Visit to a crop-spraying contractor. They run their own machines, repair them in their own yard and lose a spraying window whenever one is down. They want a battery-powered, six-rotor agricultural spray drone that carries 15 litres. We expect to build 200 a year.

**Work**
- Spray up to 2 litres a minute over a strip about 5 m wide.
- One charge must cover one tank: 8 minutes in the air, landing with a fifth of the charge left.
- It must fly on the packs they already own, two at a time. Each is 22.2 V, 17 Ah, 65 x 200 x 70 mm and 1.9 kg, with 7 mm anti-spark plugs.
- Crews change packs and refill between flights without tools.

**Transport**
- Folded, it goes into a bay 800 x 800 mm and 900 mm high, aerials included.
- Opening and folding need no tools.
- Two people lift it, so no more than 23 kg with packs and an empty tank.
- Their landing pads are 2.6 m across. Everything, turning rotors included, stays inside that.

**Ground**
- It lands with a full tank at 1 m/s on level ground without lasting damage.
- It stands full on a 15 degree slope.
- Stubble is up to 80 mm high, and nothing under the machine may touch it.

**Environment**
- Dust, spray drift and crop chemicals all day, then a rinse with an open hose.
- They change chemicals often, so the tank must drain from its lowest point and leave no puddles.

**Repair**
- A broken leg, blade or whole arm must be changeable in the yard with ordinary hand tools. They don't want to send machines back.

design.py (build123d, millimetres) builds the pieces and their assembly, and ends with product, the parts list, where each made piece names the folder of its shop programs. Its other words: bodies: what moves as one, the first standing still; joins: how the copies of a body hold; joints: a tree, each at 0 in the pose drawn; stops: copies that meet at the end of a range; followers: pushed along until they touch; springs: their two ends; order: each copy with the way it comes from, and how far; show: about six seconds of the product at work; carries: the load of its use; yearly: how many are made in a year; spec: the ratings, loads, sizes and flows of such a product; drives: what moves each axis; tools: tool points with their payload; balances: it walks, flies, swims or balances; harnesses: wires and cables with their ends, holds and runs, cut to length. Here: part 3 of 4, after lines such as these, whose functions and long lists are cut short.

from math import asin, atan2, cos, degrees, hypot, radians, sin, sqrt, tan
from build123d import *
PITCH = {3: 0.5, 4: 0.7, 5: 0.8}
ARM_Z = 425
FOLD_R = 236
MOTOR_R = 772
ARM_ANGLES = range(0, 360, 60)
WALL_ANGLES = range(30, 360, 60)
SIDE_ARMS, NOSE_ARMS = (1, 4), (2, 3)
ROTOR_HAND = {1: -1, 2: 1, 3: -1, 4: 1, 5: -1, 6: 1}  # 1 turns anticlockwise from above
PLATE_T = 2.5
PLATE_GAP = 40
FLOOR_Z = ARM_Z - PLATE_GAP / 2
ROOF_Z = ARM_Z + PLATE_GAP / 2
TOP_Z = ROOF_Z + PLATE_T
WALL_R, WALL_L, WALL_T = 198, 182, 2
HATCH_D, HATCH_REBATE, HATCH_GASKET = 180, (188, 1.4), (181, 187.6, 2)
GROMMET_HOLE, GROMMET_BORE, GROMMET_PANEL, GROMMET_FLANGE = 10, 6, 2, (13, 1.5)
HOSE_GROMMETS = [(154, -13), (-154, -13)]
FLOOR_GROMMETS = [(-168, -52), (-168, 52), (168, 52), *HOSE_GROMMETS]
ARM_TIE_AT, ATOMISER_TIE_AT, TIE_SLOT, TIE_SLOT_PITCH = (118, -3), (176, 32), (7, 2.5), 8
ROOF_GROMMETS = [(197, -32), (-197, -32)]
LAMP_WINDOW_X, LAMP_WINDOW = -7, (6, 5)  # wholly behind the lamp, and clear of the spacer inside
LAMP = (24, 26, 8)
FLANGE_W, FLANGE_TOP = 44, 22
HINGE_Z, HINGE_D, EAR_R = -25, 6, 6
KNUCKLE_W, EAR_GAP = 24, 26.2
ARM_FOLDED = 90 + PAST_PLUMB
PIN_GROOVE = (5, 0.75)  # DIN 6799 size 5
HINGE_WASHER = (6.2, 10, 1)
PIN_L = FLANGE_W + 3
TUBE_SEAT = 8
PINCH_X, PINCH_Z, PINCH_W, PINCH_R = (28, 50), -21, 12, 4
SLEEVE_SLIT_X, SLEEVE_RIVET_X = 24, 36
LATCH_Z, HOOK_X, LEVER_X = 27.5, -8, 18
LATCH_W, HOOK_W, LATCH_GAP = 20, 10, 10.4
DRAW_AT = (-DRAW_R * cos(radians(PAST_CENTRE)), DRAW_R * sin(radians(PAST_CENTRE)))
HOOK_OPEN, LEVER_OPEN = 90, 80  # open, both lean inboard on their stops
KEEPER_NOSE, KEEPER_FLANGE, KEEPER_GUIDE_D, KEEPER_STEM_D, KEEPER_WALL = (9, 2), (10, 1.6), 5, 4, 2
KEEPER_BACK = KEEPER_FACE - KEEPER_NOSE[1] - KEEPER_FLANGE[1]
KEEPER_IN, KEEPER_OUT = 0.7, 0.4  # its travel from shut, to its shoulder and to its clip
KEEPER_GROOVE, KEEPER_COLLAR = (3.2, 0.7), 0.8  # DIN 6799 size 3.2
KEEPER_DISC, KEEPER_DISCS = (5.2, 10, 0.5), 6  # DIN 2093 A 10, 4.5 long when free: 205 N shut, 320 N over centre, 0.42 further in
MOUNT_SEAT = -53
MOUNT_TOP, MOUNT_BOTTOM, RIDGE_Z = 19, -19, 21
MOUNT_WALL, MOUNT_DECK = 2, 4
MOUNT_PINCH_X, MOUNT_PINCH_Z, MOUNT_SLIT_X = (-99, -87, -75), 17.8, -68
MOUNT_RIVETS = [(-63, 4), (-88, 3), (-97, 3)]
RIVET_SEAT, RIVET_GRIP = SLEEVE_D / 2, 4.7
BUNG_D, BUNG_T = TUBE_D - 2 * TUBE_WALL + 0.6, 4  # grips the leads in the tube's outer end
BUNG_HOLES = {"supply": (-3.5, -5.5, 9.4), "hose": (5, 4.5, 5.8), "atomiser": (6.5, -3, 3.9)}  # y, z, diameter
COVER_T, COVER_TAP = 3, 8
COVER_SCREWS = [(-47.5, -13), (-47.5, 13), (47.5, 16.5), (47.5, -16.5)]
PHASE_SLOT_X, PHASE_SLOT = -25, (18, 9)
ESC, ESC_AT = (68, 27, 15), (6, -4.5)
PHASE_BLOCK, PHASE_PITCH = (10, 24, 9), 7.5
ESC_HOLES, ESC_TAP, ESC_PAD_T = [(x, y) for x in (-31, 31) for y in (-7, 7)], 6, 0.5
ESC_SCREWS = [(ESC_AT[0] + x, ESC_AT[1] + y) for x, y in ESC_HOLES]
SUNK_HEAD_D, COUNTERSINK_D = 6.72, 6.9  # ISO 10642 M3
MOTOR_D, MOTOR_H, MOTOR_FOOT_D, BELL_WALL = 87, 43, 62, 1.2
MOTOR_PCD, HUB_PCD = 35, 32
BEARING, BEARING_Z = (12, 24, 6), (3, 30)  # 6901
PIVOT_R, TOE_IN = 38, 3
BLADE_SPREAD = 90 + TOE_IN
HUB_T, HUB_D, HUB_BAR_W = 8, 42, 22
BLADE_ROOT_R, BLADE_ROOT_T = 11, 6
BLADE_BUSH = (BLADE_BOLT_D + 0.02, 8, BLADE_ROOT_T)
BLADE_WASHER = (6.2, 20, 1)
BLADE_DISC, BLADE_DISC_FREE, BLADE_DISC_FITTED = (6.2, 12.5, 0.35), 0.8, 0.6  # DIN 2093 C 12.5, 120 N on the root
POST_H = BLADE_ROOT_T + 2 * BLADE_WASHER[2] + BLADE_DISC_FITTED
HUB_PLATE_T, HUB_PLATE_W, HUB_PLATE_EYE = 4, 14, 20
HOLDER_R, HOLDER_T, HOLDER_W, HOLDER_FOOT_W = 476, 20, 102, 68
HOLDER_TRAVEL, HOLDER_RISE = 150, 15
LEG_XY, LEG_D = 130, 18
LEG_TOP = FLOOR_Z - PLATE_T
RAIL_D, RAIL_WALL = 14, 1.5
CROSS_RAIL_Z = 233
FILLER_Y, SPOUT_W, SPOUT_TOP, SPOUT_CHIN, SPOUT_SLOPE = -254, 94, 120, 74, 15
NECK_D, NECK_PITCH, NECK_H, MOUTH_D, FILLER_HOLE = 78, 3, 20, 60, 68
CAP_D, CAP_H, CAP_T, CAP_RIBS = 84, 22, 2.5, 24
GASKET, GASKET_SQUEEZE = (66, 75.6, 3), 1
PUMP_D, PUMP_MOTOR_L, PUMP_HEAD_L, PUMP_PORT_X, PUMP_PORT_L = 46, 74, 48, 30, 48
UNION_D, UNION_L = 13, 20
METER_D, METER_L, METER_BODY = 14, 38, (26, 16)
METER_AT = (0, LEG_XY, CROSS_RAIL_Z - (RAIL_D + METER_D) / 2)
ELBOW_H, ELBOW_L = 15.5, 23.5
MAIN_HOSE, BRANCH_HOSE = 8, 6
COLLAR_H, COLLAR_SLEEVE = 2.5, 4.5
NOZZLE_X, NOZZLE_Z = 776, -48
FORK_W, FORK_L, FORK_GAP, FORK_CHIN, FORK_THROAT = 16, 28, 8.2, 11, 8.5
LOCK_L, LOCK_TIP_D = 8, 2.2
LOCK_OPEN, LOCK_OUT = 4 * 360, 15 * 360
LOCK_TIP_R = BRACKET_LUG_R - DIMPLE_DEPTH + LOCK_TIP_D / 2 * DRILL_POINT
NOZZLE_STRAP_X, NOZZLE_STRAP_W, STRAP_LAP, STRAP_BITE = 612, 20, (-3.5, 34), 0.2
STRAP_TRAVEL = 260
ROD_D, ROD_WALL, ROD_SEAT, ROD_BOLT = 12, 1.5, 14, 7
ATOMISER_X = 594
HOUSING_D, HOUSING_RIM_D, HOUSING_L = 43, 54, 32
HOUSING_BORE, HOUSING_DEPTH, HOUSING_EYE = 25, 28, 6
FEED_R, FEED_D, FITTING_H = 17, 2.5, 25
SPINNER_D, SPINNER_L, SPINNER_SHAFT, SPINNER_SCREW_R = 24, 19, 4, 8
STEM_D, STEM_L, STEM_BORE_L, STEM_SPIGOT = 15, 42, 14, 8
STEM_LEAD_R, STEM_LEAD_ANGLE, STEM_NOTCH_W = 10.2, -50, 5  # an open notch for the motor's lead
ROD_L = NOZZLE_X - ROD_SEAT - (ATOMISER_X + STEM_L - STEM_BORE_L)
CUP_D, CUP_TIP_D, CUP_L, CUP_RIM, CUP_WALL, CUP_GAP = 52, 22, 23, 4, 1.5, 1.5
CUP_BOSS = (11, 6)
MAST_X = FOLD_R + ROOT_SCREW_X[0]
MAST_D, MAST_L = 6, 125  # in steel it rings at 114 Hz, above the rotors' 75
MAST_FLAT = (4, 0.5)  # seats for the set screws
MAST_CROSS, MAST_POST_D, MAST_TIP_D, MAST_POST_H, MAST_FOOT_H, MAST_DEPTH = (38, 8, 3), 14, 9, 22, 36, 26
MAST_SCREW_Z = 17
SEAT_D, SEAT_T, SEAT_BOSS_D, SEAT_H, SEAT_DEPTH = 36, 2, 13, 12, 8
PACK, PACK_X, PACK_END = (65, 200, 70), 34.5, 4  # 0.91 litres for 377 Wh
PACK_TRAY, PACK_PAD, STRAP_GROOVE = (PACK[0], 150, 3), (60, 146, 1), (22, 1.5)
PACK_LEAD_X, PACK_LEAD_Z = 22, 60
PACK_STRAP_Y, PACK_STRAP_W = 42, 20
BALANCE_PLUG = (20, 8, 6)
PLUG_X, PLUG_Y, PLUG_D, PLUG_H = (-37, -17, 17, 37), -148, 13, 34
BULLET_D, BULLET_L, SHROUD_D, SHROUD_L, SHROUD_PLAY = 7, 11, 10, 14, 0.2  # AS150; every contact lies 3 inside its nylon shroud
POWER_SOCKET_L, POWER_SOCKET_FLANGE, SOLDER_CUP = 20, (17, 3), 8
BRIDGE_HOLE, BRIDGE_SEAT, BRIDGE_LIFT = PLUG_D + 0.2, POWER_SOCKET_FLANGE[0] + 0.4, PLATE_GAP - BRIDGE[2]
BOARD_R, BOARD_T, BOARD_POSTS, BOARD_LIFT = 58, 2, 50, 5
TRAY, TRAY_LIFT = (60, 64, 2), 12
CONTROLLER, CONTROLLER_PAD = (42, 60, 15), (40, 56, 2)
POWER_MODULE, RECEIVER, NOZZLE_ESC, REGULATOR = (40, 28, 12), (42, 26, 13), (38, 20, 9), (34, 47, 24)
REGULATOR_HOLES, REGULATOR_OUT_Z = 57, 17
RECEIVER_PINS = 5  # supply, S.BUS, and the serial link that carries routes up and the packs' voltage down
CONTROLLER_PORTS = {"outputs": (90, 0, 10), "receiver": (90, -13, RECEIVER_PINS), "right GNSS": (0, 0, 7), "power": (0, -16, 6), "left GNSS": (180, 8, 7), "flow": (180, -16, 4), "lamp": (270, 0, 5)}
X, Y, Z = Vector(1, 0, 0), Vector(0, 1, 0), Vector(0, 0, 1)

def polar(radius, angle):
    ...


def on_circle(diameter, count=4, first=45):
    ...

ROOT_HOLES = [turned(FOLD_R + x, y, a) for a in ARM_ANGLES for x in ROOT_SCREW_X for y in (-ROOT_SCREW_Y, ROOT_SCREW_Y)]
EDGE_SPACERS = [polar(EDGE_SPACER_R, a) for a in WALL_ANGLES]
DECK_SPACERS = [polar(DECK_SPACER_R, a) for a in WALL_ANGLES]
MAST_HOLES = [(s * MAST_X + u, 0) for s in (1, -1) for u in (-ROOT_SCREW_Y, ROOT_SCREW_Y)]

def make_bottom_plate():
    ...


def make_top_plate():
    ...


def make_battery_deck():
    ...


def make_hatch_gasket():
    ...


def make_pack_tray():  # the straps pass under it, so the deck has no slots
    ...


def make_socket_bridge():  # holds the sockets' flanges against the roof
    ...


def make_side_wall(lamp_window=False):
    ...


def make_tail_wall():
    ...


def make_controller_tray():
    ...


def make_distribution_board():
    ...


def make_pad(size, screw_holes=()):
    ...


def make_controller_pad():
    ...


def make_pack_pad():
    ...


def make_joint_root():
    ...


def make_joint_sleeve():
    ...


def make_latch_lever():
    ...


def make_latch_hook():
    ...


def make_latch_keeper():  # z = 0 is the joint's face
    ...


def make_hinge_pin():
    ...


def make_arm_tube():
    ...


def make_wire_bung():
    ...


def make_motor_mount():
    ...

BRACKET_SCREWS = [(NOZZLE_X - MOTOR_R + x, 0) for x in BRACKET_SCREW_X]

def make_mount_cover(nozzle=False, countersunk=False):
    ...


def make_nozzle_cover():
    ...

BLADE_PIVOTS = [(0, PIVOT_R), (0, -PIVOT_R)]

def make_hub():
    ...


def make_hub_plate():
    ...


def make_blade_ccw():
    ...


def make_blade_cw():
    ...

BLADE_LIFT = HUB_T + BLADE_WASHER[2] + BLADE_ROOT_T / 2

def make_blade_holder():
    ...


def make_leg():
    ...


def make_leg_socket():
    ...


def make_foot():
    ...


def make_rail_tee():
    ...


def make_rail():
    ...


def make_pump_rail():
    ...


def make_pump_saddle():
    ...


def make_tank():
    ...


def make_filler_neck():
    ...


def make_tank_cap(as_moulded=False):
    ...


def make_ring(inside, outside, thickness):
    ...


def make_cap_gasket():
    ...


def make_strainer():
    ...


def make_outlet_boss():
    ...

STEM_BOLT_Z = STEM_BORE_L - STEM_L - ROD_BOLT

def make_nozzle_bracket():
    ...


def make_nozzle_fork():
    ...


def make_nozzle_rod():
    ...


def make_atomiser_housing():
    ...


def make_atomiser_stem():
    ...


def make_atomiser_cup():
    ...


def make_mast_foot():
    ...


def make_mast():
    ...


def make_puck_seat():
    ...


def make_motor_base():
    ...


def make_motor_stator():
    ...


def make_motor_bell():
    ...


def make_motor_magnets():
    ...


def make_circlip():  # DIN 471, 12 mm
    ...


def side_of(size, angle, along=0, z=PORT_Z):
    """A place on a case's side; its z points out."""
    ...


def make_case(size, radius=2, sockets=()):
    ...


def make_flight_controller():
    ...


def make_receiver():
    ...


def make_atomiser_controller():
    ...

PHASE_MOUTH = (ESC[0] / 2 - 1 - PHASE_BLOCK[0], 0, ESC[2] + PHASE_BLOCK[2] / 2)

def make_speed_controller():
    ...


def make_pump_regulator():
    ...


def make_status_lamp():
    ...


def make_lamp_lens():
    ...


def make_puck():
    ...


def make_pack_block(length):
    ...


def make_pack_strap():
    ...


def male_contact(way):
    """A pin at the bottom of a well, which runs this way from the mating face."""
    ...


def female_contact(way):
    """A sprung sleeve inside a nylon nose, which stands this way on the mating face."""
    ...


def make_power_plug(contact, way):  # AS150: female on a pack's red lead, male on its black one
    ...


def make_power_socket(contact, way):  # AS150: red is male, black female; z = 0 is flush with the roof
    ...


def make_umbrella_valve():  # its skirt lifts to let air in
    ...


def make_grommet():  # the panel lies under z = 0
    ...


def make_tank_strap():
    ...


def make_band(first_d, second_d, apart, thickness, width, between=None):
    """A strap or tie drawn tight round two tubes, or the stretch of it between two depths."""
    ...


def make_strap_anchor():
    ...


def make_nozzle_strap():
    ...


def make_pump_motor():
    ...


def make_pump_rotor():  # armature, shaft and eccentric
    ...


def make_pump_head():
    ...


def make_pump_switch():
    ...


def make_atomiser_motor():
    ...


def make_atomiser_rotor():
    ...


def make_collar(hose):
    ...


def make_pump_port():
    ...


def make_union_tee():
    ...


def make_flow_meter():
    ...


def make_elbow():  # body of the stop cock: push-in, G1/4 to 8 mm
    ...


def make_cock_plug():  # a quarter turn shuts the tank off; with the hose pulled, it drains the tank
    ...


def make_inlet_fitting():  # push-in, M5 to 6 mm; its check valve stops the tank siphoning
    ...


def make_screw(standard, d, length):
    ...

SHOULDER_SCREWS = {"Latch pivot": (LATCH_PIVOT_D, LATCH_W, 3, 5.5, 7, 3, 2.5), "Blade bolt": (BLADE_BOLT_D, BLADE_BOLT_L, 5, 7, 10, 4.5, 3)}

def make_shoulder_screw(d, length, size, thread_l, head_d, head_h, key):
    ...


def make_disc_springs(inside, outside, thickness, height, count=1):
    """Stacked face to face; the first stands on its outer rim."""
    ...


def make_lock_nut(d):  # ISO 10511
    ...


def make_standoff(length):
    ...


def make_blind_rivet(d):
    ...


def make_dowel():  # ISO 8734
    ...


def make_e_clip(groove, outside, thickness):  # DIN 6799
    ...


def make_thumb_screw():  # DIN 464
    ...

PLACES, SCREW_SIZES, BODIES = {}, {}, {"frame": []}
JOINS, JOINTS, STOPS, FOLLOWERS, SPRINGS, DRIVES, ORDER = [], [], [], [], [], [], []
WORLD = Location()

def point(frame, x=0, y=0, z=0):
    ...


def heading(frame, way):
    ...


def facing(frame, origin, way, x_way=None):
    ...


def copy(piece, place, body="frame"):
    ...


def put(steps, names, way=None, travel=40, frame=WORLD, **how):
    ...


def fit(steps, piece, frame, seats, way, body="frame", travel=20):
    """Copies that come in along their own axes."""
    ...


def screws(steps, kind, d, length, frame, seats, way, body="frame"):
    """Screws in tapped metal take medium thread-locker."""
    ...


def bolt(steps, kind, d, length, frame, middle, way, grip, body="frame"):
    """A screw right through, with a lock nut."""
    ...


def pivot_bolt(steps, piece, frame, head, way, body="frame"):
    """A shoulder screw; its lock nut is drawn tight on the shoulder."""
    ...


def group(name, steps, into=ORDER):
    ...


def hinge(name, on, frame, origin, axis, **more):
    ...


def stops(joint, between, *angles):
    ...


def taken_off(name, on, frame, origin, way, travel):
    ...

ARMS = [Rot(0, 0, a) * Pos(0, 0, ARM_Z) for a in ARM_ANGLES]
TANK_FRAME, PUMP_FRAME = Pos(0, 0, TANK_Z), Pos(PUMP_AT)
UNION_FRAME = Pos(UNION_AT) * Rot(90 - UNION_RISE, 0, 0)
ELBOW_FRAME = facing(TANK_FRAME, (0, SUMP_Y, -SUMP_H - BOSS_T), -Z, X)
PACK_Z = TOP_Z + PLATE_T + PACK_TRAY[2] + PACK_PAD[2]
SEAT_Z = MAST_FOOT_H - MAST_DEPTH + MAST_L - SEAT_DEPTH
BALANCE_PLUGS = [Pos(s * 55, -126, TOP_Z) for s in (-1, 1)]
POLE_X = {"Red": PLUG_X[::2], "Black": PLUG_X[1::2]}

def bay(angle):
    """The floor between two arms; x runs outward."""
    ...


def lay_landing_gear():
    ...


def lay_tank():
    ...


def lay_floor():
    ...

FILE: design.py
def lay_arm(n):
    arm, body, lever_body, hook_body, keeper_body = ARMS[n - 1], f"arm {n}", f"lever {n}", f"hook {n}", f"keeper {n}"
    fold, pod, root = arm * Pos(FOLD_R, 0, 0), arm * Pos(MOTOR_R, 0, 0), f"Joint root-{n}"
    steps = []
    tube = put(steps, copy("Arm tube", fold * Pos(TUBE_SEAT, 0, 0), body))
    JOINS.append([put(steps, copy("Wire bung", facing(pod, (MOUNT_SEAT - BUNG_T, 0, 0), X, Y), body), X, 10, arm), tube, "press"])
    sleeve = put(steps, copy("Joint sleeve", fold, body), -X, 60, arm)
    mount = put(steps, copy("Red motor mount" if n in NOSE_ARMS else "Motor mount", pod, body), X, 60, arm)
    screws(steps, "Cap", 3, 12, fold, [(x, PINCH_W / 2, PINCH_Z) for x in PINCH_X], Y, body)
    screws(steps, "Cap", 3, 12, pod, [(x, PINCH_W / 2, MOUNT_PINCH_Z) for x in MOUNT_PINCH_X], Y, body)
    JOINS.extend([[sleeve, tube, "clamp"], [mount, tube, "clamp"]])
    for s in (1, -1):
        seats = [(FOLD_R + SLEEVE_RIVET_X, 4), *[(MOTOR_R + x, d) for x, d in MOUNT_RIVETS]]
        rivets = put(steps, [copy(f"Blind rivet {d}", facing(arm, (x, s * RIVET_SEAT, 0), s * Y), body) for x, d in seats], s * Y, 12, arm)
        JOINS.extend([rivet, tube, "stake"] for rivet in rivets)  # blind rivets, set by pulling their mandrels

    foot, rotor = pod * Pos(0, 0, MOUNT_TOP), f"rotor {n}"
    base, bell = copy("Motor base", foot, body), copy("Motor bell", foot, rotor)
    put(steps, [base, copy("Motor stator", foot, body), *[copy("Motor bearing", foot * Pos(0, 0, z), body) for z in BEARING_Z],
                bell, copy("Motor magnets", foot, rotor), copy("Motor circlip", foot * Pos(0, 0, BEARING_Z[0] - 1.05), rotor)], Z)
    screws(steps, "Button", 4, 10, pod, [(*at, MOUNT_TOP - MOUNT_DECK) for at in on_circle(MOTOR_PCD)], -Z, body)
    hinge(rotor, body, foot, (0, 0, 0), Z * ROTOR_HAND[n], after={f"blade {n}a": BLADE_SPREAD, f"blade {n}b": BLADE_SPREAD})
    DRIVES.append({"joint": rotor, "by": [base, bell], "rated": 2.5, "peak": 5, "speed": 27000})  # under load 4500 rpm and 119 N on full packs, 4180 and 103 N at 44.4 V

    lid = []
    cover = put(lid, copy("Nozzle cover" if n in SIDE_ARMS else "Mount cover", pod * Pos(0, 0, MOUNT_BOTTOM - COVER_T), body))
    if n in SIDE_ARMS:
        pivot = arm * Pos(NOZZLE_X, 0, NOZZLE_Z)
        put(lid, copy("Nozzle bracket", pivot, body), -Z)
        screws(lid, "Countersunk", 3, 8, pod, [(*at, MOUNT_BOTTOM - (COUNTERSINK_D - SUNK_HEAD_D) / 2) for at in BRACKET_SCREWS], Z, body)
    put(lid, copy("Thermal pad", pod * Pos(*ESC_AT, MOUNT_BOTTOM), body), Z)
    put(lid, copy("Speed controller", pod * Pos(*ESC_AT, MOUNT_BOTTOM + ESC_PAD_T), body), Z)
    screws(lid, "Button", 3, 8, pod, [(*at, MOUNT_BOTTOM - COVER_T) for at in ESC_SCREWS], -Z, body)
    put(steps, group(f"cover {n}", lid, steps), -Z)
    screws(steps, "Button", 3, 8, pod, [(*at, MOUNT_BOTTOM - COVER_T) for at in COVER_SCREWS], -Z, body)

    lip = facing(fold, (0, 0, LATCH_Z), X, -Z)
    spring = put(steps, copy("Keeper spring", lip * Pos(0, 0, KEEPER_WALL), body), X, 10, arm)
    keeper = put(steps, copy("Latch keeper", lip, keeper_body), X, 15, arm)
    clip = put(steps, copy("Keeper clip", facing(lip, (0, 0, -KEEPER_OUT), -Z, X), keeper_body), Z, 10)
    JOINS.append([clip, keeper, "snap"])

    put(ORDER, group(f"whole arm {n}", steps), X, 40, arm)
    put(ORDER, [copy("Hinge washer", facing(fold, (0, s * KNUCKLE_W / 2, HINGE_Z), s * Y)) for s in (1, -1)], -Z, 15)
    pin = fit(ORDER, "Hinge pin", fold, [(0, FLANGE_W / 2, HINGE_Z)], Y, travel=PIN_L + 1)
    JOINS.append([pin, root, "press"])
    JOINS.append([put(ORDER, copy("E-clip", facing(fold, (0, -FLANGE_W / 2 - 0.12, HINGE_Z), -Y, Z)), -Z, 10), pin, "snap"])

    lever_frame, latch = fold * Pos(LEVER_X, 0, LATCH_Z), []
    hook = put(latch, copy("Latch hook", fold * Pos(HOOK_X, 0, LATCH_Z), hook_body))
    lever = put(latch, copy("Latch lever", lever_frame, lever_body), X, 20, arm)
    pivot_bolt(latch, "Latch pivot", lever_frame, (0, LATCH_W / 2, 0), Y, lever_body)
    draw_pin = fit(latch, "Draw pin", lever_frame, [(DRAW_AT[0], -LATCH_W / 2, DRAW_AT[1])], Y, lever_body, 25)
    JOINS.append([draw_pin, lever, "press"])
    put(ORDER, group(f"latch {n}", latch), Z)
    pivot_bolt(ORDER, "Latch pivot", fold, (HOOK_X, LATCH_W / 2, LATCH_Z), Y)

    hinge(body, "frame", fold, (0, 0, HINGE_Z), Y, range=[0, ARM_FOLDED], after={lever_body: LEVER_OPEN, hook_body: HOOK_OPEN}, lifted=True, holds_by=[draw_pin, keeper])
    hinge(hook_body, "frame", fold, (HOOK_X, 0, LATCH_Z), -Y, range=[0, HOOK_OPEN], after={lever_body: LEVER_OPEN})
    hinge(lever_body, hook_body, lever_frame, (0, 0, 0), -Y, range=[0, LEVER_OPEN], holds_by=[keeper, draw_pin])
    JOINTS.append({"name": keeper_body, "type": "slide", "on": body, "moves": keeper_body, "at": point(lip), "axis": heading(arm, X), "range": [-KEEPER_IN, KEEPER_OUT]})
    FOLLOWERS.append({"joint": keeper_body, "between": [keeper, draw_pin], "toward": 1})
    SPRINGS.append({"copy": spring, "from": [body, point(lip, z=KEEPER_WALL)], "to": [keeper_body, point(lip, z=KEEPER_BACK)]})
    stops(body, [sleeve, root], 0, ARM_FOLDED)
    stops(hook_body, [hook, sleeve], 0)
    stops(hook_body, [hook, root], HOOK_OPEN)
    stops(lever_body, [draw_pin, hook], 0, LEVER_OPEN)
    stops(keeper_body, [keeper, sleeve], -KEEPER_IN)
    stops(keeper_body, [clip, sleeve], KEEPER_OUT)


def atomiser_frame(n):
    return facing(ARMS[n - 1], (ATOMISER_X, 0, NOZZLE_Z), -X, Z)


def lay_nozzle(n):
    k, arm, head = SIDE_ARMS.index(n) + 1, ARMS[n - 1], atomiser_frame(n)
    body, spinner, pivot, steps = f"nozzle rod {k}", f"atomiser {k}", arm * Pos(NOZZLE_X, 0, NOZZLE_Z), []
    put(steps, copy("Atomiser housing", head, body))
    can = head * Pos(0, 0, HOUSING_DEPTH - SPINNER_L)
    motor = put(steps, [copy("Atomiser motor", can, body), copy("Atomiser rotor", can, spinner)], -Z, 70, head)
    screws(steps, "Button", 3, 8, head, [(0, s * SPINNER_SCREW_R, HOUSING_L) for s in (1, -1)], Z, body)
    cup = head * Pos(0, 0, HOUSING_L + CUP_GAP)
    put(steps, copy(("Red atomiser cup", "Purple atomiser cup")[k - 1], cup, spinner), Z, 40, head)
    screws(steps, "Set", 3, 4, cup, [(-CUP_BOSS[0] / 2, 0, CUP_L + CUP_BOSS[1] / 2)], -X, spinner)
    put(steps, copy("Atomiser stem", head, body), -Z, 20, head)
    for s in (1, -1):
        screws(steps, "Button", 3, 16, head, [(0, s * HOUSING_D / 2, STEM_SPIGOT / 2)], s * Y, body)
    put(steps, copy("Inlet fitting", facing(head, (FEED_R, 0, 0), -Z, X), body), -Z, 10, head)
    put(steps, copy("Nozzle rod", pivot * Pos(-ROD_SEAT - ROD_L, 0, 0), body), X, 25, arm)
    bolt(steps, "Button", 3, 20, head, (0, 0, STEM_BOLT_Z), Y, STEM_D, body)
    fork = put(steps, copy("Nozzle fork", pivot, body), X, 25, arm)
    bolt(steps, "Button", 3, 22, pivot, (-ROD_SEAT - ROD_BOLT, 0, 0), Y, FORK_W, body)
    put(ORDER, group(f"nozzle {k}", steps), -Z)
    bolt(ORDER, "Button", 4, 25, pivot, (0, 0, 0), Y, FORK_W, body)
    lock_body, bracket = f"rod lock {k}", f"Nozzle bracket-{k}"
    lock = fit(ORDER, "Thumb screw", pivot, [(0, 0, -LOCK_TIP_R - LOCK_L)], -Z, lock_body)
    hinge(body, f"arm {n}", pivot, (0, 0, 0), -Y, range=[0, 90], after={lock_body: LOCK_OPEN}, holds_by=[lock, bracket])
    JOINTS.append({"name": lock_body, "type": "screw", "on": body, "moves": lock_body, "at": point(pivot), "axis": [0, 0, -1], "pitch": PITCH[3], "range": [0, LOCK_OUT], "comes_out": True})
    stops(body, [fork, bracket], 0, 90)
    hinge(spinner, body, head, (0, 0, 0), Z)
    DRIVES.append({"joint": spinner, "by": motor, "rated": 0.02, "peak": 0.04, "speed": 72000})


def lay_roof():
    for angle in WALL_ANGLES:
        wall = facing(Rot(0, 0, angle), (WALL_R - WALL_T / 2, 0, ARM_Z), X, Y)
        if angle == 270:
            tail = put(ORDER, copy("Tail wall", wall), Z, 50)
            lamp = put(ORDER, [copy("Status lamp", wall * Pos(0, 0, WALL_T)), copy("Lamp lens", wall * Pos(0, 0, WALL_T + LAMP[2]))], -Y, 15)
            JOINS.append([lamp[0], tail, "glue"])  # foam tape
        else:
            put(ORDER, copy("Side wall", wall), Z, 50)
    steps = []
    plate = put(steps, copy("Top plate", Pos(0, 0, ROOF_Z)))
    JOINS.extend([grommet, plate, "snap"] for grommet in fit(steps, "Grommet", WORLD, [(*at, ROOF_Z + GROMMET_PANEL) for at in ROOF_GROMMETS], Z))
    masts = [Rot(0, 0, a) * Pos(MAST_X, 0, TOP_Z) for a in (0, 180)]
    put(steps, [copy("Mast foot", mast) for mast in masts], Z)
    grip = PLATE_T + MAST_CROSS[2]
    for at in MAST_HOLES:
        bolt(steps, "Button", 3, 10, WORLD, (*at, ROOF_Z + grip / 2), Z, grip)
    put(ORDER, group("roof", steps), Z, 50)
    under_masts = [(x, y) for x, y in ROOT_HOLES if abs(abs(x) - MAST_X) < 1]
    screws(ORDER, "Button", 3, 8, WORLD, [(*at, TOP_Z) for at in ROOT_HOLES + EDGE_SPACERS if at not in under_masts], Z)
    screws(ORDER, "Button", 3, 12, WORLD, [(*at, ROOF_Z + grip) for at in under_masts], Z)
    for mast in masts:
        put(ORDER, copy("Mast", mast * Pos(0, 0, MAST_FOOT_H - MAST_DEPTH)), Z)
        seat = put(ORDER, copy("Puck seat", mast * Pos(0, 0, SEAT_Z)), Z)
        screws(ORDER, "Set", 3, 4, mast, [(0, MAST_D / 2 - MAST_FLAT[1] + 4, z) for z in (MAST_SCREW_Z, SEAT_Z + SEAT_DEPTH / 2)], Y)
        JOINS.append([put(ORDER, copy("GNSS puck", mast * Pos(0, 0, SEAT_Z + SEAT_H)), Z), seat, "glue"])  # foam tape
    put(ORDER, copy("Hatch gasket", Pos(0, 0, TOP_Z - HATCH_REBATE[1])), Z)
    put(ORDER, copy("Battery deck", Pos(0, 0, TOP_Z)), Z)
    screws(ORDER, "Button", 3, 10, WORLD, [(*at, TOP_Z + PLATE_T) for at in DECK_SPACERS], Z)


def lay_filler():
    neck, steps = TANK_FRAME * Pos(0, FILLER_Y, SPOUT_TOP + NECK_H), []
    put(ORDER, copy("Strainer", neck), Z, 50)
    cap = put(steps, copy("Tank cap", neck * Pos(0, 0, GASKET[2] - GASKET_SQUEEZE + CAP_T - CAP_H), "cap"))
    put(steps, copy("Cap gasket", neck * Pos(0, 0, -GASKET_SQUEEZE), "cap"), -Z)
    JOINS.append([put(steps, copy("Umbrella valve", neck * Pos(0, 0, GASKET[2] - GASKET_SQUEEZE), "cap"), -Z), cap, "snap"])
    put(ORDER, group("filler cap", steps), Z, 25)
    JOINTS.append({"name": "cap", "type": "screw", "on": "frame", "moves": "cap", "at": point(neck), "axis": [0, 0, 1], "pitch": NECK_PITCH, "range": [0, 1800], "comes_out": True})

def lay_propeller(n):
    rotor, seat = f"rotor {n}", ARMS[n - 1] * Pos(MOTOR_R, 0, MOUNT_TOP + MOTOR_H)
    steps, washer_t = [], BLADE_WASHER[2]
    hub = put(steps, copy("Hub", seat, rotor))
    fit(steps, "Blade washer", seat, [(*at, HUB_T) for at in BLADE_PIVOTS], Z, rotor)
    for side, s in zip("ab", (1, -1)):
        body, pivot, bushed = f"blade {n}{side}", seat * Pos(0, s * PIVOT_R, BLADE_LIFT), []
        blade = put(bushed, copy("Blade CCW" if ROTOR_HAND[n] > 0 else "Blade CW", pivot * Rot(0, 0, 180 + s * TOE_IN), body))
        JOINS.append([fit(bushed, "Blade bush", pivot, [(0, 0, -BLADE_ROOT_T / 2)], Z, body), blade, "press"])
        put(steps, group(f"bushed {body}", bushed, steps), Z)
        washer = fit(steps, "Blade washer", pivot, [(0, 0, BLADE_ROOT_T / 2)], Z, rotor)
        fit(steps, "Blade spring", pivot, [(0, 0, BLADE_ROOT_T / 2 + washer_t)], Z, rotor)
        hinge(body, rotor, pivot, (0, 0, 0), -s * Z, range=[0, 2 * BLADE_SPREAD], holds_by=[washer, blade])
        stops(body, [blade, hub], 0, 2 * BLADE_SPREAD)
    top = HUB_T + POST_H + HUB_PLATE_T
    put(steps, copy("Hub plate", seat * Pos(0, 0, HUB_T + POST_H), rotor), Z)
    for at in BLADE_PIVOTS:
        pivot_bolt(steps, "Blade bolt", seat, (*at, top), Z, rotor)
    screws(steps, "Button", 4, 10, seat, [(0, 0, top)], Z, rotor)
    put(ORDER, group(f"propeller {n}", steps), Z)
    screws(ORDER, "Cap", 3, 12, seat, [(*at, HUB_T) for at in on_circle(HUB_PCD)], Z, rotor)
    holder = facing(ARMS[n - 1], (HOLDER_R - HOLDER_T / 2, 0, 0), X, Y)
    put(ORDER, copy("Blade holder", holder, f"holder {n}"), path=[heading(ARMS[n - 1], -X * 70), [0, 0, 60]])
    taken_off(f"holder {n}", f"arm {n}", holder, (0, 0, 0), -Z.rotate(Axis.X, HOLDER_RISE), HOLDER_TRAVEL)


def lay_packs():
    for k, s in enumerate((-1, 1)):
        seat = Pos(s * PACK_X, 0, PACK_Z)
        tray = put(ORDER, copy("Pack tray", Pos(s * PACK_X, 0, TOP_Z + PLATE_T)), Z)
        JOINS.append([tray, "Battery deck-1", "glue"])  # epoxy, 69 cm2
        JOINS.append([put(ORDER, copy("Pack pad", seat * Pos(0, 0, -PACK_PAD[2])), Z), tray, "glue"])  # adhesive film
        pack = put(ORDER, [copy("Pack", seat), *[copy("Pack end", seat * Pos(0, e * (PACK[1] - PACK_END) / 2, 0)) for e in (-1, 1)]], Z)[0]
        for y in (-PACK_STRAP_Y, PACK_STRAP_Y):
            strap = put(ORDER, copy("Pack strap", seat * Pos(0, y, 0)), in_place="threaded")
            JOINS.extend([[strap, pack, "tie"], [strap, tray, "tie"]])
        JOINS.append([put(ORDER, copy("Balance plug", BALANCE_PLUGS[k]), Z), "Top plate-1", "rests"])  # it hangs on its lead
    for colour in ("Black", "Red"):
        plugs = fit(ORDER, f"{colour} plug", WORLD, [(x, PLUG_Y, TOP_Z) for x in POLE_X[colour]], Z)
        JOINS.extend([plug, f"{colour} socket-{k + 1}", "press"] for k, plug in enumerate(plugs))  # sprung contacts, pulled by hand


def lay_nozzle_strap(k):
    n = SIDE_ARMS[k - 1]
    band = facing(ARMS[n - 1], (NOZZLE_STRAP_X, 0, 0), X, -Z)
    JOINS.append([put(ORDER, copy("Strap anchor", band, f"arm {n}"), in_place="wound"), f"Arm tube-{n}", "glue"])  # self-adhesive
    put(ORDER, copy("Nozzle strap", band, f"strap {k}"), -Z, 60)
    taken_off(f"strap {k}", f"arm {n}", band, (0, 0, 0), X.rotate(Axis.Z, 6), STRAP_TRAVEL)


NUMBERS = range(1, 7)
lay_landing_gear()
lay_tank()
lay_floor()
for number in NUMBERS:
    lay_arm(number)
for number in SIDE_ARMS:
    lay_nozzle(number)
lay_roof()
lay_filler()
for number in NUMBERS:
    lay_propeller(number)
for number in (1, 2):
    lay_nozzle_strap(number)
lay_packs()


#
# Rail     Source                        Volts  Amps
# VBAT     two 6S packs in series        44.4   90 hovering with a full tank, 135 climbing, 280 for seconds; the anti-spark plugs are the main switch
# V_M1..6  board, 40 A time-lag fuses    44.4   14.5 each hovering, 47 for seconds; a fault in an arm stops that rotor alone
# V_A1/2   board, 3 A fuses              44.4   0.6 each
# V_PUMP   board, 5 A fuse               44.4   1.5; the pump regulator makes 12 V, 5 A of it
# V_LOGIC  board, 2 A fuse               44.4   0.3; the power module makes 5 V, 2 A of it
#
# Load                  Driver or input                              Harness
# rotor motor 1 to 6    speed controller in its mount, pulse M1..M6  Phases n, Arm n
# atomiser motor 1, 2   atomiser controller, pulse A1, A2            Spray line k, Atomiser feed k
# pump motor            pump regulator, pulse PUMP                   Pump lead, Pump feed
# all pulses            flight controller, by way of the board       Controller link
# GNSS pucks, receiver, flow meter, status lamp: 5 V and data from the flight controller, each on its own lead

VOLTS, BUS_AMPS = 44.4, 90
AMPS = {**{f"V_M{n}": 14.5 for n in NUMBERS}, "V_A1": 0.6, "V_A2": 0.6, "V_PUMP": 1.5, "V_LOGIC": 0.3}
# The board's edges: supply, fuse, pulse line
OUTLETS = {**{angle: (f"V_M{k + 1}", "40A", f"M{k + 1}") for k, angle in enumerate(ARM_ANGLES)},
           30: ("V_A1", "3A", "A1"), 150: ("V_A2", "3A", "A2"), 210: ("V_PUMP", "5A", "PUMP"), 330: ("V_LOGIC", "2A", None)}
OUTPUT_PINS = ["M2", "A1", "M1", "M6", "GND", "M5", "PUMP", "M4", "A2", "M3"]
HARNESSES = []


def outlet_refs(angle):
    return f"J{10 + angle // 30}", f"J{30 + angle // 30}"


def on_board(ref, **more):
    return {"board": "Distribution board-1", "ref": ref, "keyed": "by the length of its lead", **more}


def end(on, by, frame, at, out, row=None, **more):
    return {"on": on, "by": by, "at": point(frame, *at), "out": heading(frame, out), **({"row": heading(frame, row)} if row else {}), **more}


def side_end(on, by, side, **more):
    piece, number = on.rsplit("-", 1)
    return end(on, by, PLACES[piece][int(number) - 1], side.origin, side.z_dir, side.x_dir, **more)


def port(name, **more):
    angle, along, pins = CONTROLLER_PORTS[name]
    return side_end("Flight controller-1", f"JST GH {pins}", side_of(CONTROLLER, angle, along), keyed="by its side of the case", **more)


def tie(on, frame, at, along):
    return {"tie": on, "at": point(frame, *at), "along": heading(frame, along)}


def in_bung(n, hole):
    return {"by": f"Wire bung-{n}", **fork(ARMS[n - 1], (MOTOR_R + MOUNT_SEAT - BUNG_T / 2, *BUNG_HOLES[hole][:2]), X)}


def fork(frame, at, along):
    return {"at": point(frame, *at), "along": heading(frame, along)}


def led(frame, *points):
    return [point(frame, *at) for at in points]


def cable(kind, d, first, second, cores=()):
    """cores: net, colour and amps, pin to pin."""
    return {"kind": kind, "d": d, "from": first, "to": second, **({"cores": [[net, str(k + 1), str(k + 1), *more] for k, (net, *more) in enumerate(cores)]} if cores else {})}


def harness(name, after, ends, runs, **more):
    HARNESSES.append({"name": name, "after": after, "ends": ends, "runs": runs, **more})


def feed(name, after, angle, unit, holds, lengths, way, size, threaded=False):
    """Supply pair and twisted pulse pair from one edge of the board to a controller; a threaded one is braided, and gets its plugs afterwards."""
    (supply, _, pulse), (power_ref, pulse_ref) = OUTLETS[angle], outlet_refs(angle)
    plug, cover = ({"fitted_in_place": True}, {"cover": "braid"}) if threaded else ({}, {})
    harness(name, after, {"power": on_board(power_ref, **plug), "pulse": on_board(pulse_ref, **plug), "unit": unit},
            [["power", lengths[0], "fork"], {"via": ["pulse", lengths[1], "fork"], "cover": "twisted"}, {"via": ["fork", lengths[2], *way, "unit"], **cover}], holds=holds,
            wires=[[supply, "power.2", "unit.1", f"{size} silicone red", AMPS[supply]], ["GND", "power.1", "unit.2", f"{size} silicone black", AMPS[supply]],
                   [pulse, "pulse.1", "unit.3", "AWG26 white", 0.01], ["GND", "pulse.2", "unit.4", "AWG26 black", 0.01]])


def wire_arm(n):
    arm, pod, esc = ARMS[n - 1], ARMS[n - 1] * Pos(MOTOR_R, 0, 0), f"Speed controller-{n}"
    holds = {"fork": fork(arm, (100, -3, -11), X), "floor": tie("Bottom plate-1", bay(ARM_ANGLES[n - 1]), (*ARM_TIE_AT, 5), X), "bung": in_bung(n, "supply")}
    slack = led(arm, (175, -3, -9), (FOLD_R, -4, -5), (FOLD_R + 100, -4, -5))  # what the fold draws out lies in waves between the two holds
    feed(f"Arm {n}", f"E-clip-{n}", ARM_ANGLES[n - 1], side_end(esc, "lead", side_of(ESC, 180, -1, 10)), holds, (22, 45, 19), ["floor", 641, *slack, "bung", 28], "AWG12", threaded=True)
    harness(f"Phases {n}", f"Motor base-{n}", {"motor": end(f"Motor base-{n}", "lead", pod, (PHASE_SLOT_X, 0, MOUNT_TOP), -Z, Y),
                                             "unit": side_end(esc, "bullet", Plane(PHASE_MOUTH, x_dir=Y, z_dir=-X), pitch=PHASE_PITCH, amps=60)},
            [["motor", 70, *led(pod, (-26, -6, 4), (-14, -14, 2), (2, -8, 4)), "unit"]], wires=[[f"{phase}{n}", f"motor.{k + 1}", f"unit.{k + 1}", "AWG14 silicone black", 20] for k, phase in enumerate("UVW")])


def wire_spray_line(k):
    n, s = SIDE_ARMS[k - 1], (1, -1)[k - 1]
    arm, head, driver = ARMS[n - 1], atomiser_frame(n), f"Atomiser controller-{k}"
    pod, mirrored = arm * Pos(MOTOR_R, 0, 0), lambda *points: [[s * x, y, z] for x, y, z in points]
    feed(f"Atomiser feed {k}", "@floor", (30, 150)[k - 1], side_end(driver, "lead", side_of(NOZZLE_ESC, 180, z=5)), {"fork": fork(arm, (90, s * 34, -13), X)}, ((27, 45, 18), (33, 37, 18))[k - 1], [], "AWG22")
    harness(f"Spray line {k}", f"Thumb screw-{k}",
            {"tee": end(f"Hose tee collar-{k}", "fitting", UNION_FRAME, (s * (UNION_L + COLLAR_H), 0, 0), s * X),
             "driver": side_end(driver, "MR30", side_of(NOZZLE_ESC, 0, z=NOZZLE_ESC[2] / 2), fitted_in_place=True),
             "inlet": end(f"Inlet fitting-{k}", "fitting", head, (FEED_R, 0, -FITTING_H), -Z),
             "motor": end(f"Atomiser motor-{k}", "lead", head, (*polar(STEM_LEAD_R, STEM_LEAD_ANGLE), HOUSING_DEPTH - SPINNER_L), -Z)},
            [["tee", (200, 212)[k - 1], *mirrored((68, -149, 234), (120, -152, 235), (150, -144, 256), (146, -132, 295)), "leg", 170, *mirrored((150, -118, 352), (155, -80, 368), (155, -35, 375)),
              "grommet", 626, *led(arm, (175, -s * 3, 8), (205, 3, 4), (FOLD_R, 5, 1), (FOLD_R + 100, 6, 3)),
              "hose bung", 205, *led(pod, (-25, 12, 8), (4, 15, 7), (27, 15, -17), (4, 15, -40), (-25, 11, -38)), "rod"],
             {"via": ["driver", 22, "floor", 580, *led(arm, (196, s * 15, 0), (212, 0, 6), (FOLD_R, -1, 7), (FOLD_R + 100, 0, 8)),
                      "lead bung", 175, *led(pod, (-25, 13, 0), (4, 13, -3), (18, 13, -18), (4, 12, -31), (-25, 9, -33)), "rod", 135, *led(arm, (ATOMISER_X + 45, -5, NOZZLE_Z + 10)), "motor"], "cover": "braid"},
             ["rod", 95, "inlet"]],
            holds={"leg": tie(f"Leg-{(4, 3)[k - 1]}", WORLD, (s * (LEG_XY + 12.2), -LEG_XY, 320), Z),
                   "grommet": {"by": f"Grommet-{FLOOR_GROMMETS.index(HOSE_GROMMETS[k - 1]) + 1}", **fork(WORLD, (*HOSE_GROMMETS[k - 1], LEG_TOP + GROMMET_PANEL / 2), Z)},
                   "floor": tie("Bottom plate-1", WORLD, (s * ATOMISER_TIE_AT[0], ATOMISER_TIE_AT[1], FLOOR_Z + 2), s * X),
                   "hose bung": in_bung(n, "hose"), "lead bung": in_bung(n, "atomiser"),
                   "rod": tie(f"Nozzle rod-{k}", arm, (NOZZLE_X - 65, 6, NOZZLE_Z + 8.2), -X)},
            cables=[cable("clear PU hose 6x4", BRANCH_HOSE, "tee", "inlet")],
            wires=[[f"A{k}{phase}", f"driver.{pin + 1}", f"motor.{pin + 1}", "AWG22 silicone black", 1.5] for pin, phase in enumerate("UVW")])


def wire_pump():
    feed("Pump feed", "@floor", 210, side_end("Pump regulator-1", "lead", side_of(REGULATOR, 180, 12, 10)), {"fork": fork(bay(210), (108, -12, 10), X)}, (37, 55, 26), [], "AWG20")
    (gx, gy), mouth = FLOOR_GROMMETS[0], PUMP_PORT_L - COLLAR_SLEEVE
    harness("Pump lead", "@floor", {"regulator": side_end("Pump regulator-1", "XT30", side_of(REGULATOR, 270, z=REGULATOR_OUT_Z), fitted_in_place=True),
                                    "pump": end("Pump motor-1", "lead", PUMP_FRAME, (-PUMP_MOTOR_L, 0, 8), -X)},
            [{"via": ["regulator", 255, [-156, -32, 424], [gx - 2, gy + 8, 424], [gx, gy, 410], [gx, gy, 392], [-162, -110, 385], [-136, -144, 340],
                      "leg", 115, [-122, -160, 255], [-116, -162, 215], "pump"], "cover": "braid"}],
            holds={"leg": tie("Leg-3", WORLD, (-LEG_XY, -LEG_XY - 12, 295), -Z)},
            wires=[["PUMP+", "regulator.2", "pump.1", "AWG18 silicone red", 5], ["PUMP-", "regulator.1", "pump.2", "AWG18 silicone black", 5]])
    meter = Pos(METER_AT)
    for name, first, way, second in (
            ("Sump hose", end("Outlet elbow-1", "fitting", ELBOW_FRAME, (ELBOW_L, 0, ELBOW_H), X), [195, [70, 80, 135], [85, 118, 195]], end("Flow meter-1", "fitting", meter, (METER_L, 0, 0), X)),
            ("Suction hose", end("Flow meter-1", "fitting", meter, (-METER_L, 0, 0), -X), [352, [-85, 120, 203], [-102, 70, 190], [-85, 0, 182], [-25, -60, 182]],
             end("Pump port-2", "fitting", PUMP_FRAME, (PUMP_PORT_X, mouth, 0), Y)),
            ("Delivery hose", end("Pump port-1", "fitting", PUMP_FRAME, (PUMP_PORT_X, -mouth, 0), -Y), [160, [7, -240, 228], [6, -200, 260]],
             end("Hose tee-1", "fitting", UNION_FRAME, (0, 0, UNION_L - COLLAR_SLEEVE), Z))):
        harness(name, "Tank strap-2", {"in": first, "out": second}, [["in", *way, "out"]], cables=[cable("clear PU hose 8x6", MAIN_HOSE, "in", "out")])


def wire_controller():
    supply = [("+5V", "red", 0.3), ("GND", "black", 0.3)]
    harness("Controller link", "@floor", {"controller": port("outputs"), "board": on_board("J3")}, [["controller", 75, [0, 62, 435], [0, 76, 425], "board"]],
            wires=[[net, f"controller.{k + 1}", f"board.{k + 1}", "AWG28 " + ("black" if net == "GND" else "white"), 0.01] for k, net in enumerate(OUTPUT_PINS)])
    radio = [("SBUS", "white", 0.01), ("UPLINK", "green", 0.01), ("DOWNLINK", "yellow", 0.01)]  # up: the receiver's TX to the controller's RX; down: the reverse
    harness("Receiver lead", "@floor", {"controller": port("receiver"), "receiver": side_end("Receiver-1", f"JST GH {RECEIVER_PINS}", side_of(RECEIVER, 180))},
            [{"via": ["controller", 118, [24, 52, 435], [55, 57, 434], [82, 64, 420], "receiver"], "cover": "twisted"}],
            wires=[[net, f"controller.{k + 1}", f"receiver.{k + 1}", "AWG28 " + colour, amps] for k, (net, colour, amps) in enumerate([*supply, *radio])])
    (gx, gy), case = FLOOR_GROMMETS[2], PLACES["Receiver"][0]
    harness("Aerial", "@floor", {"receiver": end("Receiver-1", "U.FL", case, (12, -8, RECEIVER[2]), Z, exit=heading(case, -Y)), "tip": end("Leg-1", "open", WORLD, (LEG_XY, LEG_XY + 12, 290), Z)},
            [["receiver", 212, [155, 62, 422], [gx, gy, 410], [gx, gy, 392], [162, 95, 372], [138, 141, 360], "leg", 41, "tip"]],
            holds={"leg": tie("Leg-1", WORLD, (LEG_XY, LEG_XY + 10.1, 330), -Z)}, cables=[cable("RG178 coax", 1.8, "receiver", "tip")])
    harness("Logic feed", "@floor", {"power": on_board(outlet_refs(330)[0]), "module": side_end("Power module-1", "lead", side_of(POWER_MODULE, 180, 5))},
            [["power", 65, *led(bay(330), (97, -13, 8)), "module"]],
            wires=[["V_LOGIC", "power.2", "module.1", "AWG22 silicone red", AMPS["V_LOGIC"]], ["GND", "power.1", "module.2", "AWG22 silicone black", AMPS["V_LOGIC"]]])
    harness("Controller supply", "@floor", {"module": side_end("Power module-1", "lead", side_of(POWER_MODULE, 180, -7)), "controller": port("power")},
            [["module", 120, *led(bay(330), (100, 10, 20), (60, 6, 29)), "controller"]],
            cables=[cable("6x0.14 cable", 3.6, "module", "controller", [("+5V", "red", 0.9), ("+5V", "orange", 0.9), ("SCL", "white", 0.01), ("SDA", "yellow", 0.01), ("GND", "black", 0.9), ("GND", "brown", 0.9)])])
    harness("Lamp lead", "Status lamp-1", {"lamp": end("Status lamp-1", "lead", WORLD, (LAMP_WINDOW_X, -WALL_R - WALL_T / 2, ARM_Z), Y), "controller": port("lamp", fitted_in_place=True)},
            [["lamp", 80, "floor", 100, [-7, -99, 416], [-2, -76, 430], "controller"]], holds={"floor": {"by": "tape", "on": "Bottom plate-1", **fork(WORLD, (-8, -125, FLOOR_Z + 1.6), Y)}},
            cables=[cable("5x0.08 cable", 3, "lamp", "controller", [*supply, ("RED", "orange", 0.02), ("GREEN", "green", 0.02), ("BLUE", "blue", 0.02)])])
    gx, gy = FLOOR_GROMMETS[1]
    harness("Flow lead", "@floor", {"meter": end("Flow meter-1", "lead", Pos(METER_AT), (-METER_BODY[0] / 2, 0, -12), -X), "controller": port("flow", fitted_in_place=True)},
            [["meter", 78, [-55, 130, 213], "rail", 112, [-112, 146, 222], [-118, 152, 262], "leg", 350, [-138, 141, 338], [-158, 98, 360], [gx, gy + 3, 385], [gx, gy, 398], [gx + 1, gy, 412], [-140, 50, 434], [-70, 20, 436], "controller"]],
            holds={"rail": tie("Rail-3", WORLD, (-87, LEG_XY, CROSS_RAIL_Z - 9.5), -X), "leg": tie("Leg-2", WORLD, (-LEG_XY, LEG_XY + 10.7, 295), Z)},
            cables=[cable("3x0.14 screened cable", 3, "meter", "controller", [*supply, ("FLOW", "yellow", 0.01)])])
    for k, (s, side) in enumerate(((1, "right"), (-1, "left"))):
        (gx, gy), beside = ROOF_GROMMETS[k], s * (MAST_X + MAST_D / 2 + 1.8)
        harness(f"GNSS lead {k + 1}", "GNSS puck-2", {"puck": end(f"GNSS puck-{k + 1}", "lead", WORLD, (s * MAST_X, 21, TOP_Z + SEAT_Z + SEAT_H), -Z), "controller": port(f"{side} GNSS", fitted_in_place=True)},
                [["puck", 57, "upper", 40, "lower", 260, [s * 188, -16, TOP_Z + 22], [gx, gy, TOP_Z + 4], [gx, gy, ROOF_Z - 4], [s * 165, gy + 4, 432], [s * 70, -8, 438], "controller"]],
                holds={name: tie(f"Mast-{k + 1}", WORLD, (beside, 0, TOP_Z + z), -Z) for name, z in (("upper", 90), ("lower", 50))},
                cables=[cable("6x0.08 screened cable", 3.4, "puck", "controller", [*supply, ("TX", "white", 0.01), ("RX", "green", 0.01), ("SCL", "yellow", 0.01), ("SDA", "blue", 0.01)])])


def wire_packs():
    def cup(colour, k, out):
        return end(f"{colour} socket-{k}", "solder", Pos(POLE_X[colour][k - 1], PLUG_Y, TOP_Z - POWER_SOCKET_L - SOLDER_CUP / 2), out * BULLET_D / 2, out, amps=150)

    for name, colour, k, net, ref, s in (("Main plus", "Red", 1, "VBAT", "J1", -1), ("Main minus", "Black", 2, "GND", "J2", 1)):
        harness(name, "Black socket-2", {"socket": cup(colour, k, Y), "board": on_board(ref, out=[0, 0, 1])}, [["socket", 120, [s * 30, -90, 433], "board"]],
                wires=[[net, "socket.1", "board.1", "AWG6 silicone " + colour.lower(), BUS_AMPS]])
    harness("Series link", "Black socket-2", {"minus": cup("Black", 1, X), "plus": cup("Red", 2, -X)}, [["minus", 25, "plus"]], wires=[["MID", "minus.1", "plus.1", "AWG6 silicone black", BUS_AMPS]])
    for k, (s, nets) in enumerate(((-1, ("VBAT", "MID")), (1, ("MID", "GND")))):
        front, cap = Pos(s * PACK_X, -PACK[1] / 2, PACK_Z), f"Pack end-{2 * k + 1}"
        for colour, net, side in zip(POLE_X, nets, (-1, 1)):  # the outer lead is too short to reach the other pack's socket
            plug = end(f"{colour} socket-{k + 1}", "solder", WORLD, (POLE_X[colour][k], PLUG_Y, TOP_Z + PLUG_H), Z, drawn=f"{colour} plug-{k + 1}", amps=150, keyed="by gender, colour and the length of its lead")
            harness(f"{colour} pack lead {k + 1}", "Red plug-2", {"pack": end(cap, "lead", front, (side * PACK_LEAD_X, 0, PACK_LEAD_Z), -Y), "plug": plug}, [["pack", 73, "plug"]],
                    wires=[[net, "pack.1", "plug.1", "AWG6 silicone " + colour.lower(), BUS_AMPS]])
        harness(f"Balance lead {k + 1}", f"Balance plug-{k + 1}", {"pack": end(cap, "lead", front, (0, 0, 50), -Y), "plug": end(f"Balance plug-{k + 1}", "lead", BALANCE_PLUGS[k], (0, 0, BALANCE_PLUG[2]), Z, X)},
                [["pack", 72, "plug"]], wires=[[f"TAP{k + 1}{tap}", f"pack.{tap + 1}", f"plug.{tap + 1}", "AWG22 silicone " + ("red" if tap == 6 else "black"), 0.5] for tap in range(7)])


for number in NUMBERS:
    wire_arm(number)
for number in (1, 2):
    wire_spray_line(number)
wire_pump()
wire_controller()
wire_packs()


def copies(piece, shape=None):
    shape = shape or make_screw(*SCREW_SIZES[piece])
    return [place * shape for place in PLACES[piece]]


if __name__ == "__main__":
    mount_shape, cup_shape = make_motor_mount(), make_atomiser_cup()
    assembly = Compound(children=[
        *copies("Bottom plate", make_bottom_plate()),  # Bottom plate
        *copies("Top plate", make_top_plate()),  # Top plate
        *copies("Battery deck", make_battery_deck()),  # Battery deck
        *copies("Hatch gasket", make_hatch_gasket()),  # Hatch gasket
        *copies("Pack tray", make_pack_tray()),  # Pack tray
        *copies("Socket bridge", make_socket_bridge()),  # Socket bridge
        *copies("Side wall", make_side_wall()),  # Side wall
        *copies("Tail wall", make_tail_wall()),  # Tail wall
        *copies("Controller tray", make_controller_tray()),  # Controller tray
        *copies("Controller pad", make_controller_pad()),  # Controller pad
        *copies("Pack pad", make_pack_pad()),  # Pack pad
        *copies("Distribution board", make_distribution_board()),  # Distribution board
        *copies("Joint root", make_joint_root()),  # Joint root
        *copies("Joint sleeve", make_joint_sleeve()),  # Joint sleeve
        *copies("Latch lever", make_latch_lever()),  # Latch lever
        *copies("Latch hook", make_latch_hook()),  # Latch hook
        *copies("Latch keeper", make_latch_keeper()),  # Latch keeper
        *copies("Hinge pin", make_hinge_pin()),  # Hinge pin
        *copies("Arm tube", make_arm_tube()),  # Arm tube
        *copies("Wire bung", make_wire_bung()),  # Wire bung
        *copies("Motor mount", mount_shape),  # Motor mount
        *copies("Red motor mount", mount_shape),  # Red motor mount
        *copies("Mount cover", make_mount_cover()),  # Mount cover
        *copies("Nozzle cover", make_nozzle_cover()),  # Nozzle cover
        *copies("Hub", make_hub()),  # Hub
        *copies("Hub plate", make_hub_plate()),  # Hub plate
        *copies("Blade CCW", make_blade_ccw()),  # Blade CCW
        *copies("Blade CW", make_blade_cw()),  # Blade CW
        *copies("Blade holder", make_blade_holder()),  # Blade holder
        *copies("Leg", make_leg()),  # Leg
        *copies("Leg socket", make_leg_socket()),  # Leg socket
        *copies("Foot", make_foot()),  # Foot
        *copies("Rail tee", make_rail_tee()),  # Rail tee
        *copies("Rail", make_rail()),  # Rail
        *copies("Pump rail", make_pump_rail()),  # Pump rail
        *copies("Pump saddle", make_pump_saddle()),  # Pump saddle
        *copies("Tank", make_tank()),  # Tank
        *copies("Filler neck", make_filler_neck()),  # Filler neck
        *copies("Tank cap", make_tank_cap()),  # Tank cap
        *copies("Cap gasket", make_cap_gasket()),  # Cap gasket
        *copies("Strainer", make_strainer()),  # Strainer
        *copies("Outlet boss", make_outlet_boss()),  # Outlet boss
        *copies("Nozzle bracket", make_nozzle_bracket()),  # Nozzle bracket
        *copies("Nozzle fork", make_nozzle_fork()),  # Nozzle fork
        *copies("Nozzle rod", make_nozzle_rod()),  # Nozzle rod
        *copies("Atomiser housing", make_atomiser_housing()),  # Atomiser housing
        *copies("Atomiser stem", make_atomiser_stem()),  # Atomiser stem
        *copies("Red atomiser cup", cup_shape),  # Red atomiser cup
        *copies("Purple atomiser cup", cup_shape),  # Purple atomiser cup
        *copies("Mast foot", make_mast_foot()),  # Mast foot
        *copies("Mast", make_mast()),  # Mast
        *copies("Puck seat", make_puck_seat()),  # Puck seat
        *copies("Motor base", make_motor_base()),  # Motor base
        *copies("Motor stator", make_motor_stator()),  # Motor stator
        *copies("Motor bearing", make_ring(*BEARING)),  # Motor bearing
        *copies("Motor bell", make_motor_bell()),  # Motor bell
        *copies("Motor magnets", make_motor_magnets()),  # Motor magnets
        *copies("Motor circlip", make_circlip()),  # Motor circlip
        *copies("Speed controller", make_speed_controller()),  # Speed controller
        *copies("Thermal pad", make_pad((*ESC[:2], ESC_PAD_T), ESC_HOLES)),  # Thermal pad
        *copies("Flight controller", make_flight_controller()),  # Flight controller
        *copies("Power module", make_case(POWER_MODULE)),  # Power module
        *copies("Receiver", make_receiver()),  # Receiver
        *copies("Pump regulator", make_pump_regulator()),  # Pump regulator
        *copies("Atomiser controller", make_atomiser_controller()),  # Atomiser controller
        *copies("Status lamp", make_status_lamp()),  # Status lamp
        *copies("Lamp lens", make_lamp_lens()),  # Lamp lens
        *copies("GNSS puck", make_puck()),  # GNSS puck
        *copies("Pack", make_pack_block(PACK[1] - 2 * PACK_END)),  # Pack
        *copies("Pack end", make_pack_block(PACK_END)),  # Pack end
        *copies("Balance plug", make_case(BALANCE_PLUG, 0.9)),  # Balance plug
        *copies("Red plug", make_power_plug(female_contact, -Z)),  # Red plug
        *copies("Black plug", make_power_plug(male_contact, Z)),  # Black plug
        *copies("Red socket", make_power_socket(male_contact, -Z)),  # Red socket
        *copies("Black socket", make_power_socket(female_contact, Z)),  # Black socket
        *copies("Pack strap", make_pack_strap()),  # Pack strap
        *copies("Tank strap", make_tank_strap()),  # Tank strap
        *copies("Strap anchor", make_strap_anchor()),  # Strap anchor
        *copies("Nozzle strap", make_nozzle_strap()),  # Nozzle strap
        *copies("Pump motor", make_pump_motor()),  # Pump motor
        *copies("Pump rotor", make_pump_rotor()),  # Pump rotor
        *copies("Pump head", make_pump_head()),  # Pump head
        *copies("Pump switch", make_pump_switch()),  # Pump switch
        *copies("Pump port", make_pump_port()),  # Pump port
        *copies("Pump collar", make_collar(MAIN_HOSE)),  # Pump collar
        *copies("Hose tee", make_union_tee()),  # Hose tee
        *copies("Hose tee collar", make_collar(BRANCH_HOSE)),  # Hose tee collar
        *copies("Hose tee inlet collar", make_collar(MAIN_HOSE)),  # Hose tee inlet collar
        *copies("Flow meter", make_flow_meter()),  # Flow meter
        *copies("Outlet elbow", make_elbow()),  # Outlet elbow
        *copies("Cock plug", make_cock_plug()),  # Cock plug
        *copies("Umbrella valve", make_umbrella_valve()),  # Umbrella valve
        *copies("Inlet fitting", make_inlet_fitting()),  # Inlet fitting
        *copies("Atomiser motor", make_atomiser_motor()),  # Atomiser motor
        *copies("Atomiser rotor", make_atomiser_rotor()),  # Atomiser rotor
        *copies("Tee tie", make_band(RAIL_D, UNION_D, (RAIL_D + UNION_D) / 2, 1, 3.6)),  # Tee tie
        *copies("Meter tie", make_band(RAIL_D, METER_D, (RAIL_D + METER_D) / 2, 1.2, 4.8)),  # Meter tie
        *copies("Grommet", make_grommet()),  # Grommet
        *copies("Frame spacer", make_standoff(PLATE_GAP)),  # Frame spacer
        *copies("Tray standoff", make_standoff(TRAY_LIFT)),  # Tray standoff
        *copies("Bridge standoff", make_standoff(BRIDGE_LIFT)),  # Bridge standoff
        *copies("Board spacer", make_standoff(BOARD_LIFT)),  # Board spacer
        *copies("Blade washer", make_ring(*BLADE_WASHER)),  # Blade washer
        *copies("Blade bush", make_ring(*BLADE_BUSH)),  # Blade bush
        *copies("Blade spring", make_disc_springs(*BLADE_DISC, BLADE_DISC_FREE)),  # Blade spring
        *copies("Blade bolt", make_shoulder_screw(*SHOULDER_SCREWS["Blade bolt"])),  # Blade bolt
        *copies("Latch pivot", make_shoulder_screw(*SHOULDER_SCREWS["Latch pivot"])),  # Latch pivot
        *copies("Keeper spring", make_disc_springs(*KEEPER_DISC, KEEPER_BACK - KEEPER_WALL, KEEPER_DISCS)),  # Keeper spring
        *copies("Keeper clip", make_e_clip(KEEPER_GROOVE[0], 7, 0.6)),  # Keeper clip
        *copies("Hinge washer", make_ring(*HINGE_WASHER)),  # Hinge washer
        *copies("Blind rivet 4", make_blind_rivet(4)),  # Blind rivet 4
        *copies("Blind rivet 3", make_blind_rivet(3)),  # Blind rivet 3
        *copies("Thumb screw", make_thumb_screw()),  # Thumb screw
        *copies("Draw pin", make_dowel()),  # Draw pin
        *copies("E-clip", make_e_clip(PIN_GROOVE[0], 11, 0.7)),  # E-clip
        *copies("Lock nut M3", make_lock_nut(3)),  # Lock nut M3
        *copies("Lock nut M4", make_lock_nut(4)),  # Lock nut M4
        *copies("Lock nut M5", make_lock_nut(5)),  # Lock nut M5
        *copies("Button screw M3x25"),  # Button screw M3x25
        *copies("Cap screw M3x12"),  # Cap screw M3x12
        *copies("Cap screw M4x10"),  # Cap screw M4x10
        *copies("Cap screw M4x35"),  # Cap screw M4x35
        *copies("Button screw M3x8"),  # Button screw M3x8
        *copies("Button screw M3x14"),  # Button screw M3x14
        *copies("Button screw M3x10"),  # Button screw M3x10
        *copies("Button screw M3x6"),  # Button screw M3x6
        *copies("Button screw M4x25"),  # Button screw M4x25
        *copies("Button screw M4x10"),  # Button screw M4x10
        *copies("Set screw M3x4"),  # Set screw M3x4
        *copies("Button screw M3x16"),  # Button screw M3x16
        *copies("Button screw M3x20"),  # Button screw M3x20
        *copies("Button screw M3x22"),  # Button screw M3x22
        *copies("Button screw M3x12"),  # Button screw M3x12
        *copies("Countersunk screw M3x8"),  # Countersunk screw M3x8
    ])


def made(folder, material, finish, **more):
    return {"folder": folder, "material": material, "finish": finish, **more}


def bought(name, material, finish, grams, **more):
    return {"bought": name, "material": material, "finish": finish, "grams": grams, **more}


def thread(d, start, end, male=False, pitch=None):
    return {"male": male, "d": d, "pitch": pitch or PITCH[d], "from": list(start), "to": list(end)}


CARBON = "phenolic laminate"
ALLOY, STRONG_ALLOY, TUBING = "aluminium 6061-T6", "aluminium 7075-T6", "aluminium 6063-T6"
CARBON_LOOK, BLACK, GREY = "#262626 plastic", "black anodised", "#8b8784 anodised"
MOTOR = "brushless outrunner motor 8120, 115 KV, 12S, 2400 W, IP67, with leads"
PUMP = "DC motor 12 V 60 W with diaphragm pump head, 5 l/min, pressure switch and 8 mm push-in ports"
SPINNER = "sealed brushless motor 2419, 280 KV, 12S, 30 W, shaft 4, with leads"

BATTERY = "lithium polymer pack 6S 22.2 V 17000 mAh, with leads"
STATUS_LAMP = "status LED module 5 V 0.3 W, with lead"
UNION = "push-in reducing tee, 8 mm to two 6 mm tubes, 10 bar"
AS150 = "AS150 shrouded anti-spark {}, 7 mm, 150 A, 300 A for seconds"
COCK = "quarter-turn elbow stop cock, G1/4 to 8 mm push-in, swivelling, 10 bar"


def every(joint, value, numbers=NUMBERS):
    return {joint.format(n): value for n in numbers}


product = {
    "name": "Agricultural spray hexacopter, 15 litres",
    "yearly": 200,
    "pieces": {
        "Bottom plate": made("bottom_plate", CARBON, CARBON_LOOK),
        "Top plate": made("top_plate", CARBON, CARBON_LOOK),
        "Battery deck": made("battery_deck", CARBON, CARBON_LOOK),
        "Hatch gasket": made("hatch_gasket", "foam", "black foam"),  # closed-cell
        "Pack tray": made("pack_tray", CARBON, CARBON_LOOK),
        "Socket bridge": made("socket_bridge", "phenolic laminate", "brown plastic"),  # an insulator that bears the soldering
        "Side wall": made("side_wall", CARBON, CARBON_LOOK),
        "Tail wall": made("tail_wall", CARBON, CARBON_LOOK),
        "Controller tray": made("controller_tray", CARBON, CARBON_LOOK),
        "Controller pad": made("controller_pad", "foam", "black foam"),
        "Pack pad": made("pack_pad", "foam", "black foam"),
        "Distribution board": made("distribution_board", "FR4", "green"),
        "Joint root": made("joint_root", ALLOY, "#6b645f anodised"),
        "Joint sleeve": made("joint_sleeve", ALLOY, "#a3a1a0 anodised"),
        "Latch lever": made("latch_lever", STRONG_ALLOY, GREY),
        "Latch hook": made("latch_hook", STRONG_ALLOY, GREY),
        "Latch keeper": made("latch_keeper", "stainless steel 420", "stainless steel"),
        "Hinge pin": made("hinge_pin", "stainless steel 17-4PH", "stainless steel"),
        "Arm tube": made("arm_tube", ALLOY, "#1a1a1a anodised"),
        "Wire bung": made("wire_bung", "rubber EPDM", "black rubber"),
        "Motor mount": made("motor_mount", ALLOY, "#453e39 anodised"),
        "Red motor mount": made("motor_mount", ALLOY, "#c0281e anodised"),
        "Mount cover": made("mount_cover", ALLOY, BLACK),
        "Nozzle cover": made("nozzle_cover", ALLOY, BLACK),
        "Hub": made("hub", STRONG_ALLOY, BLACK),
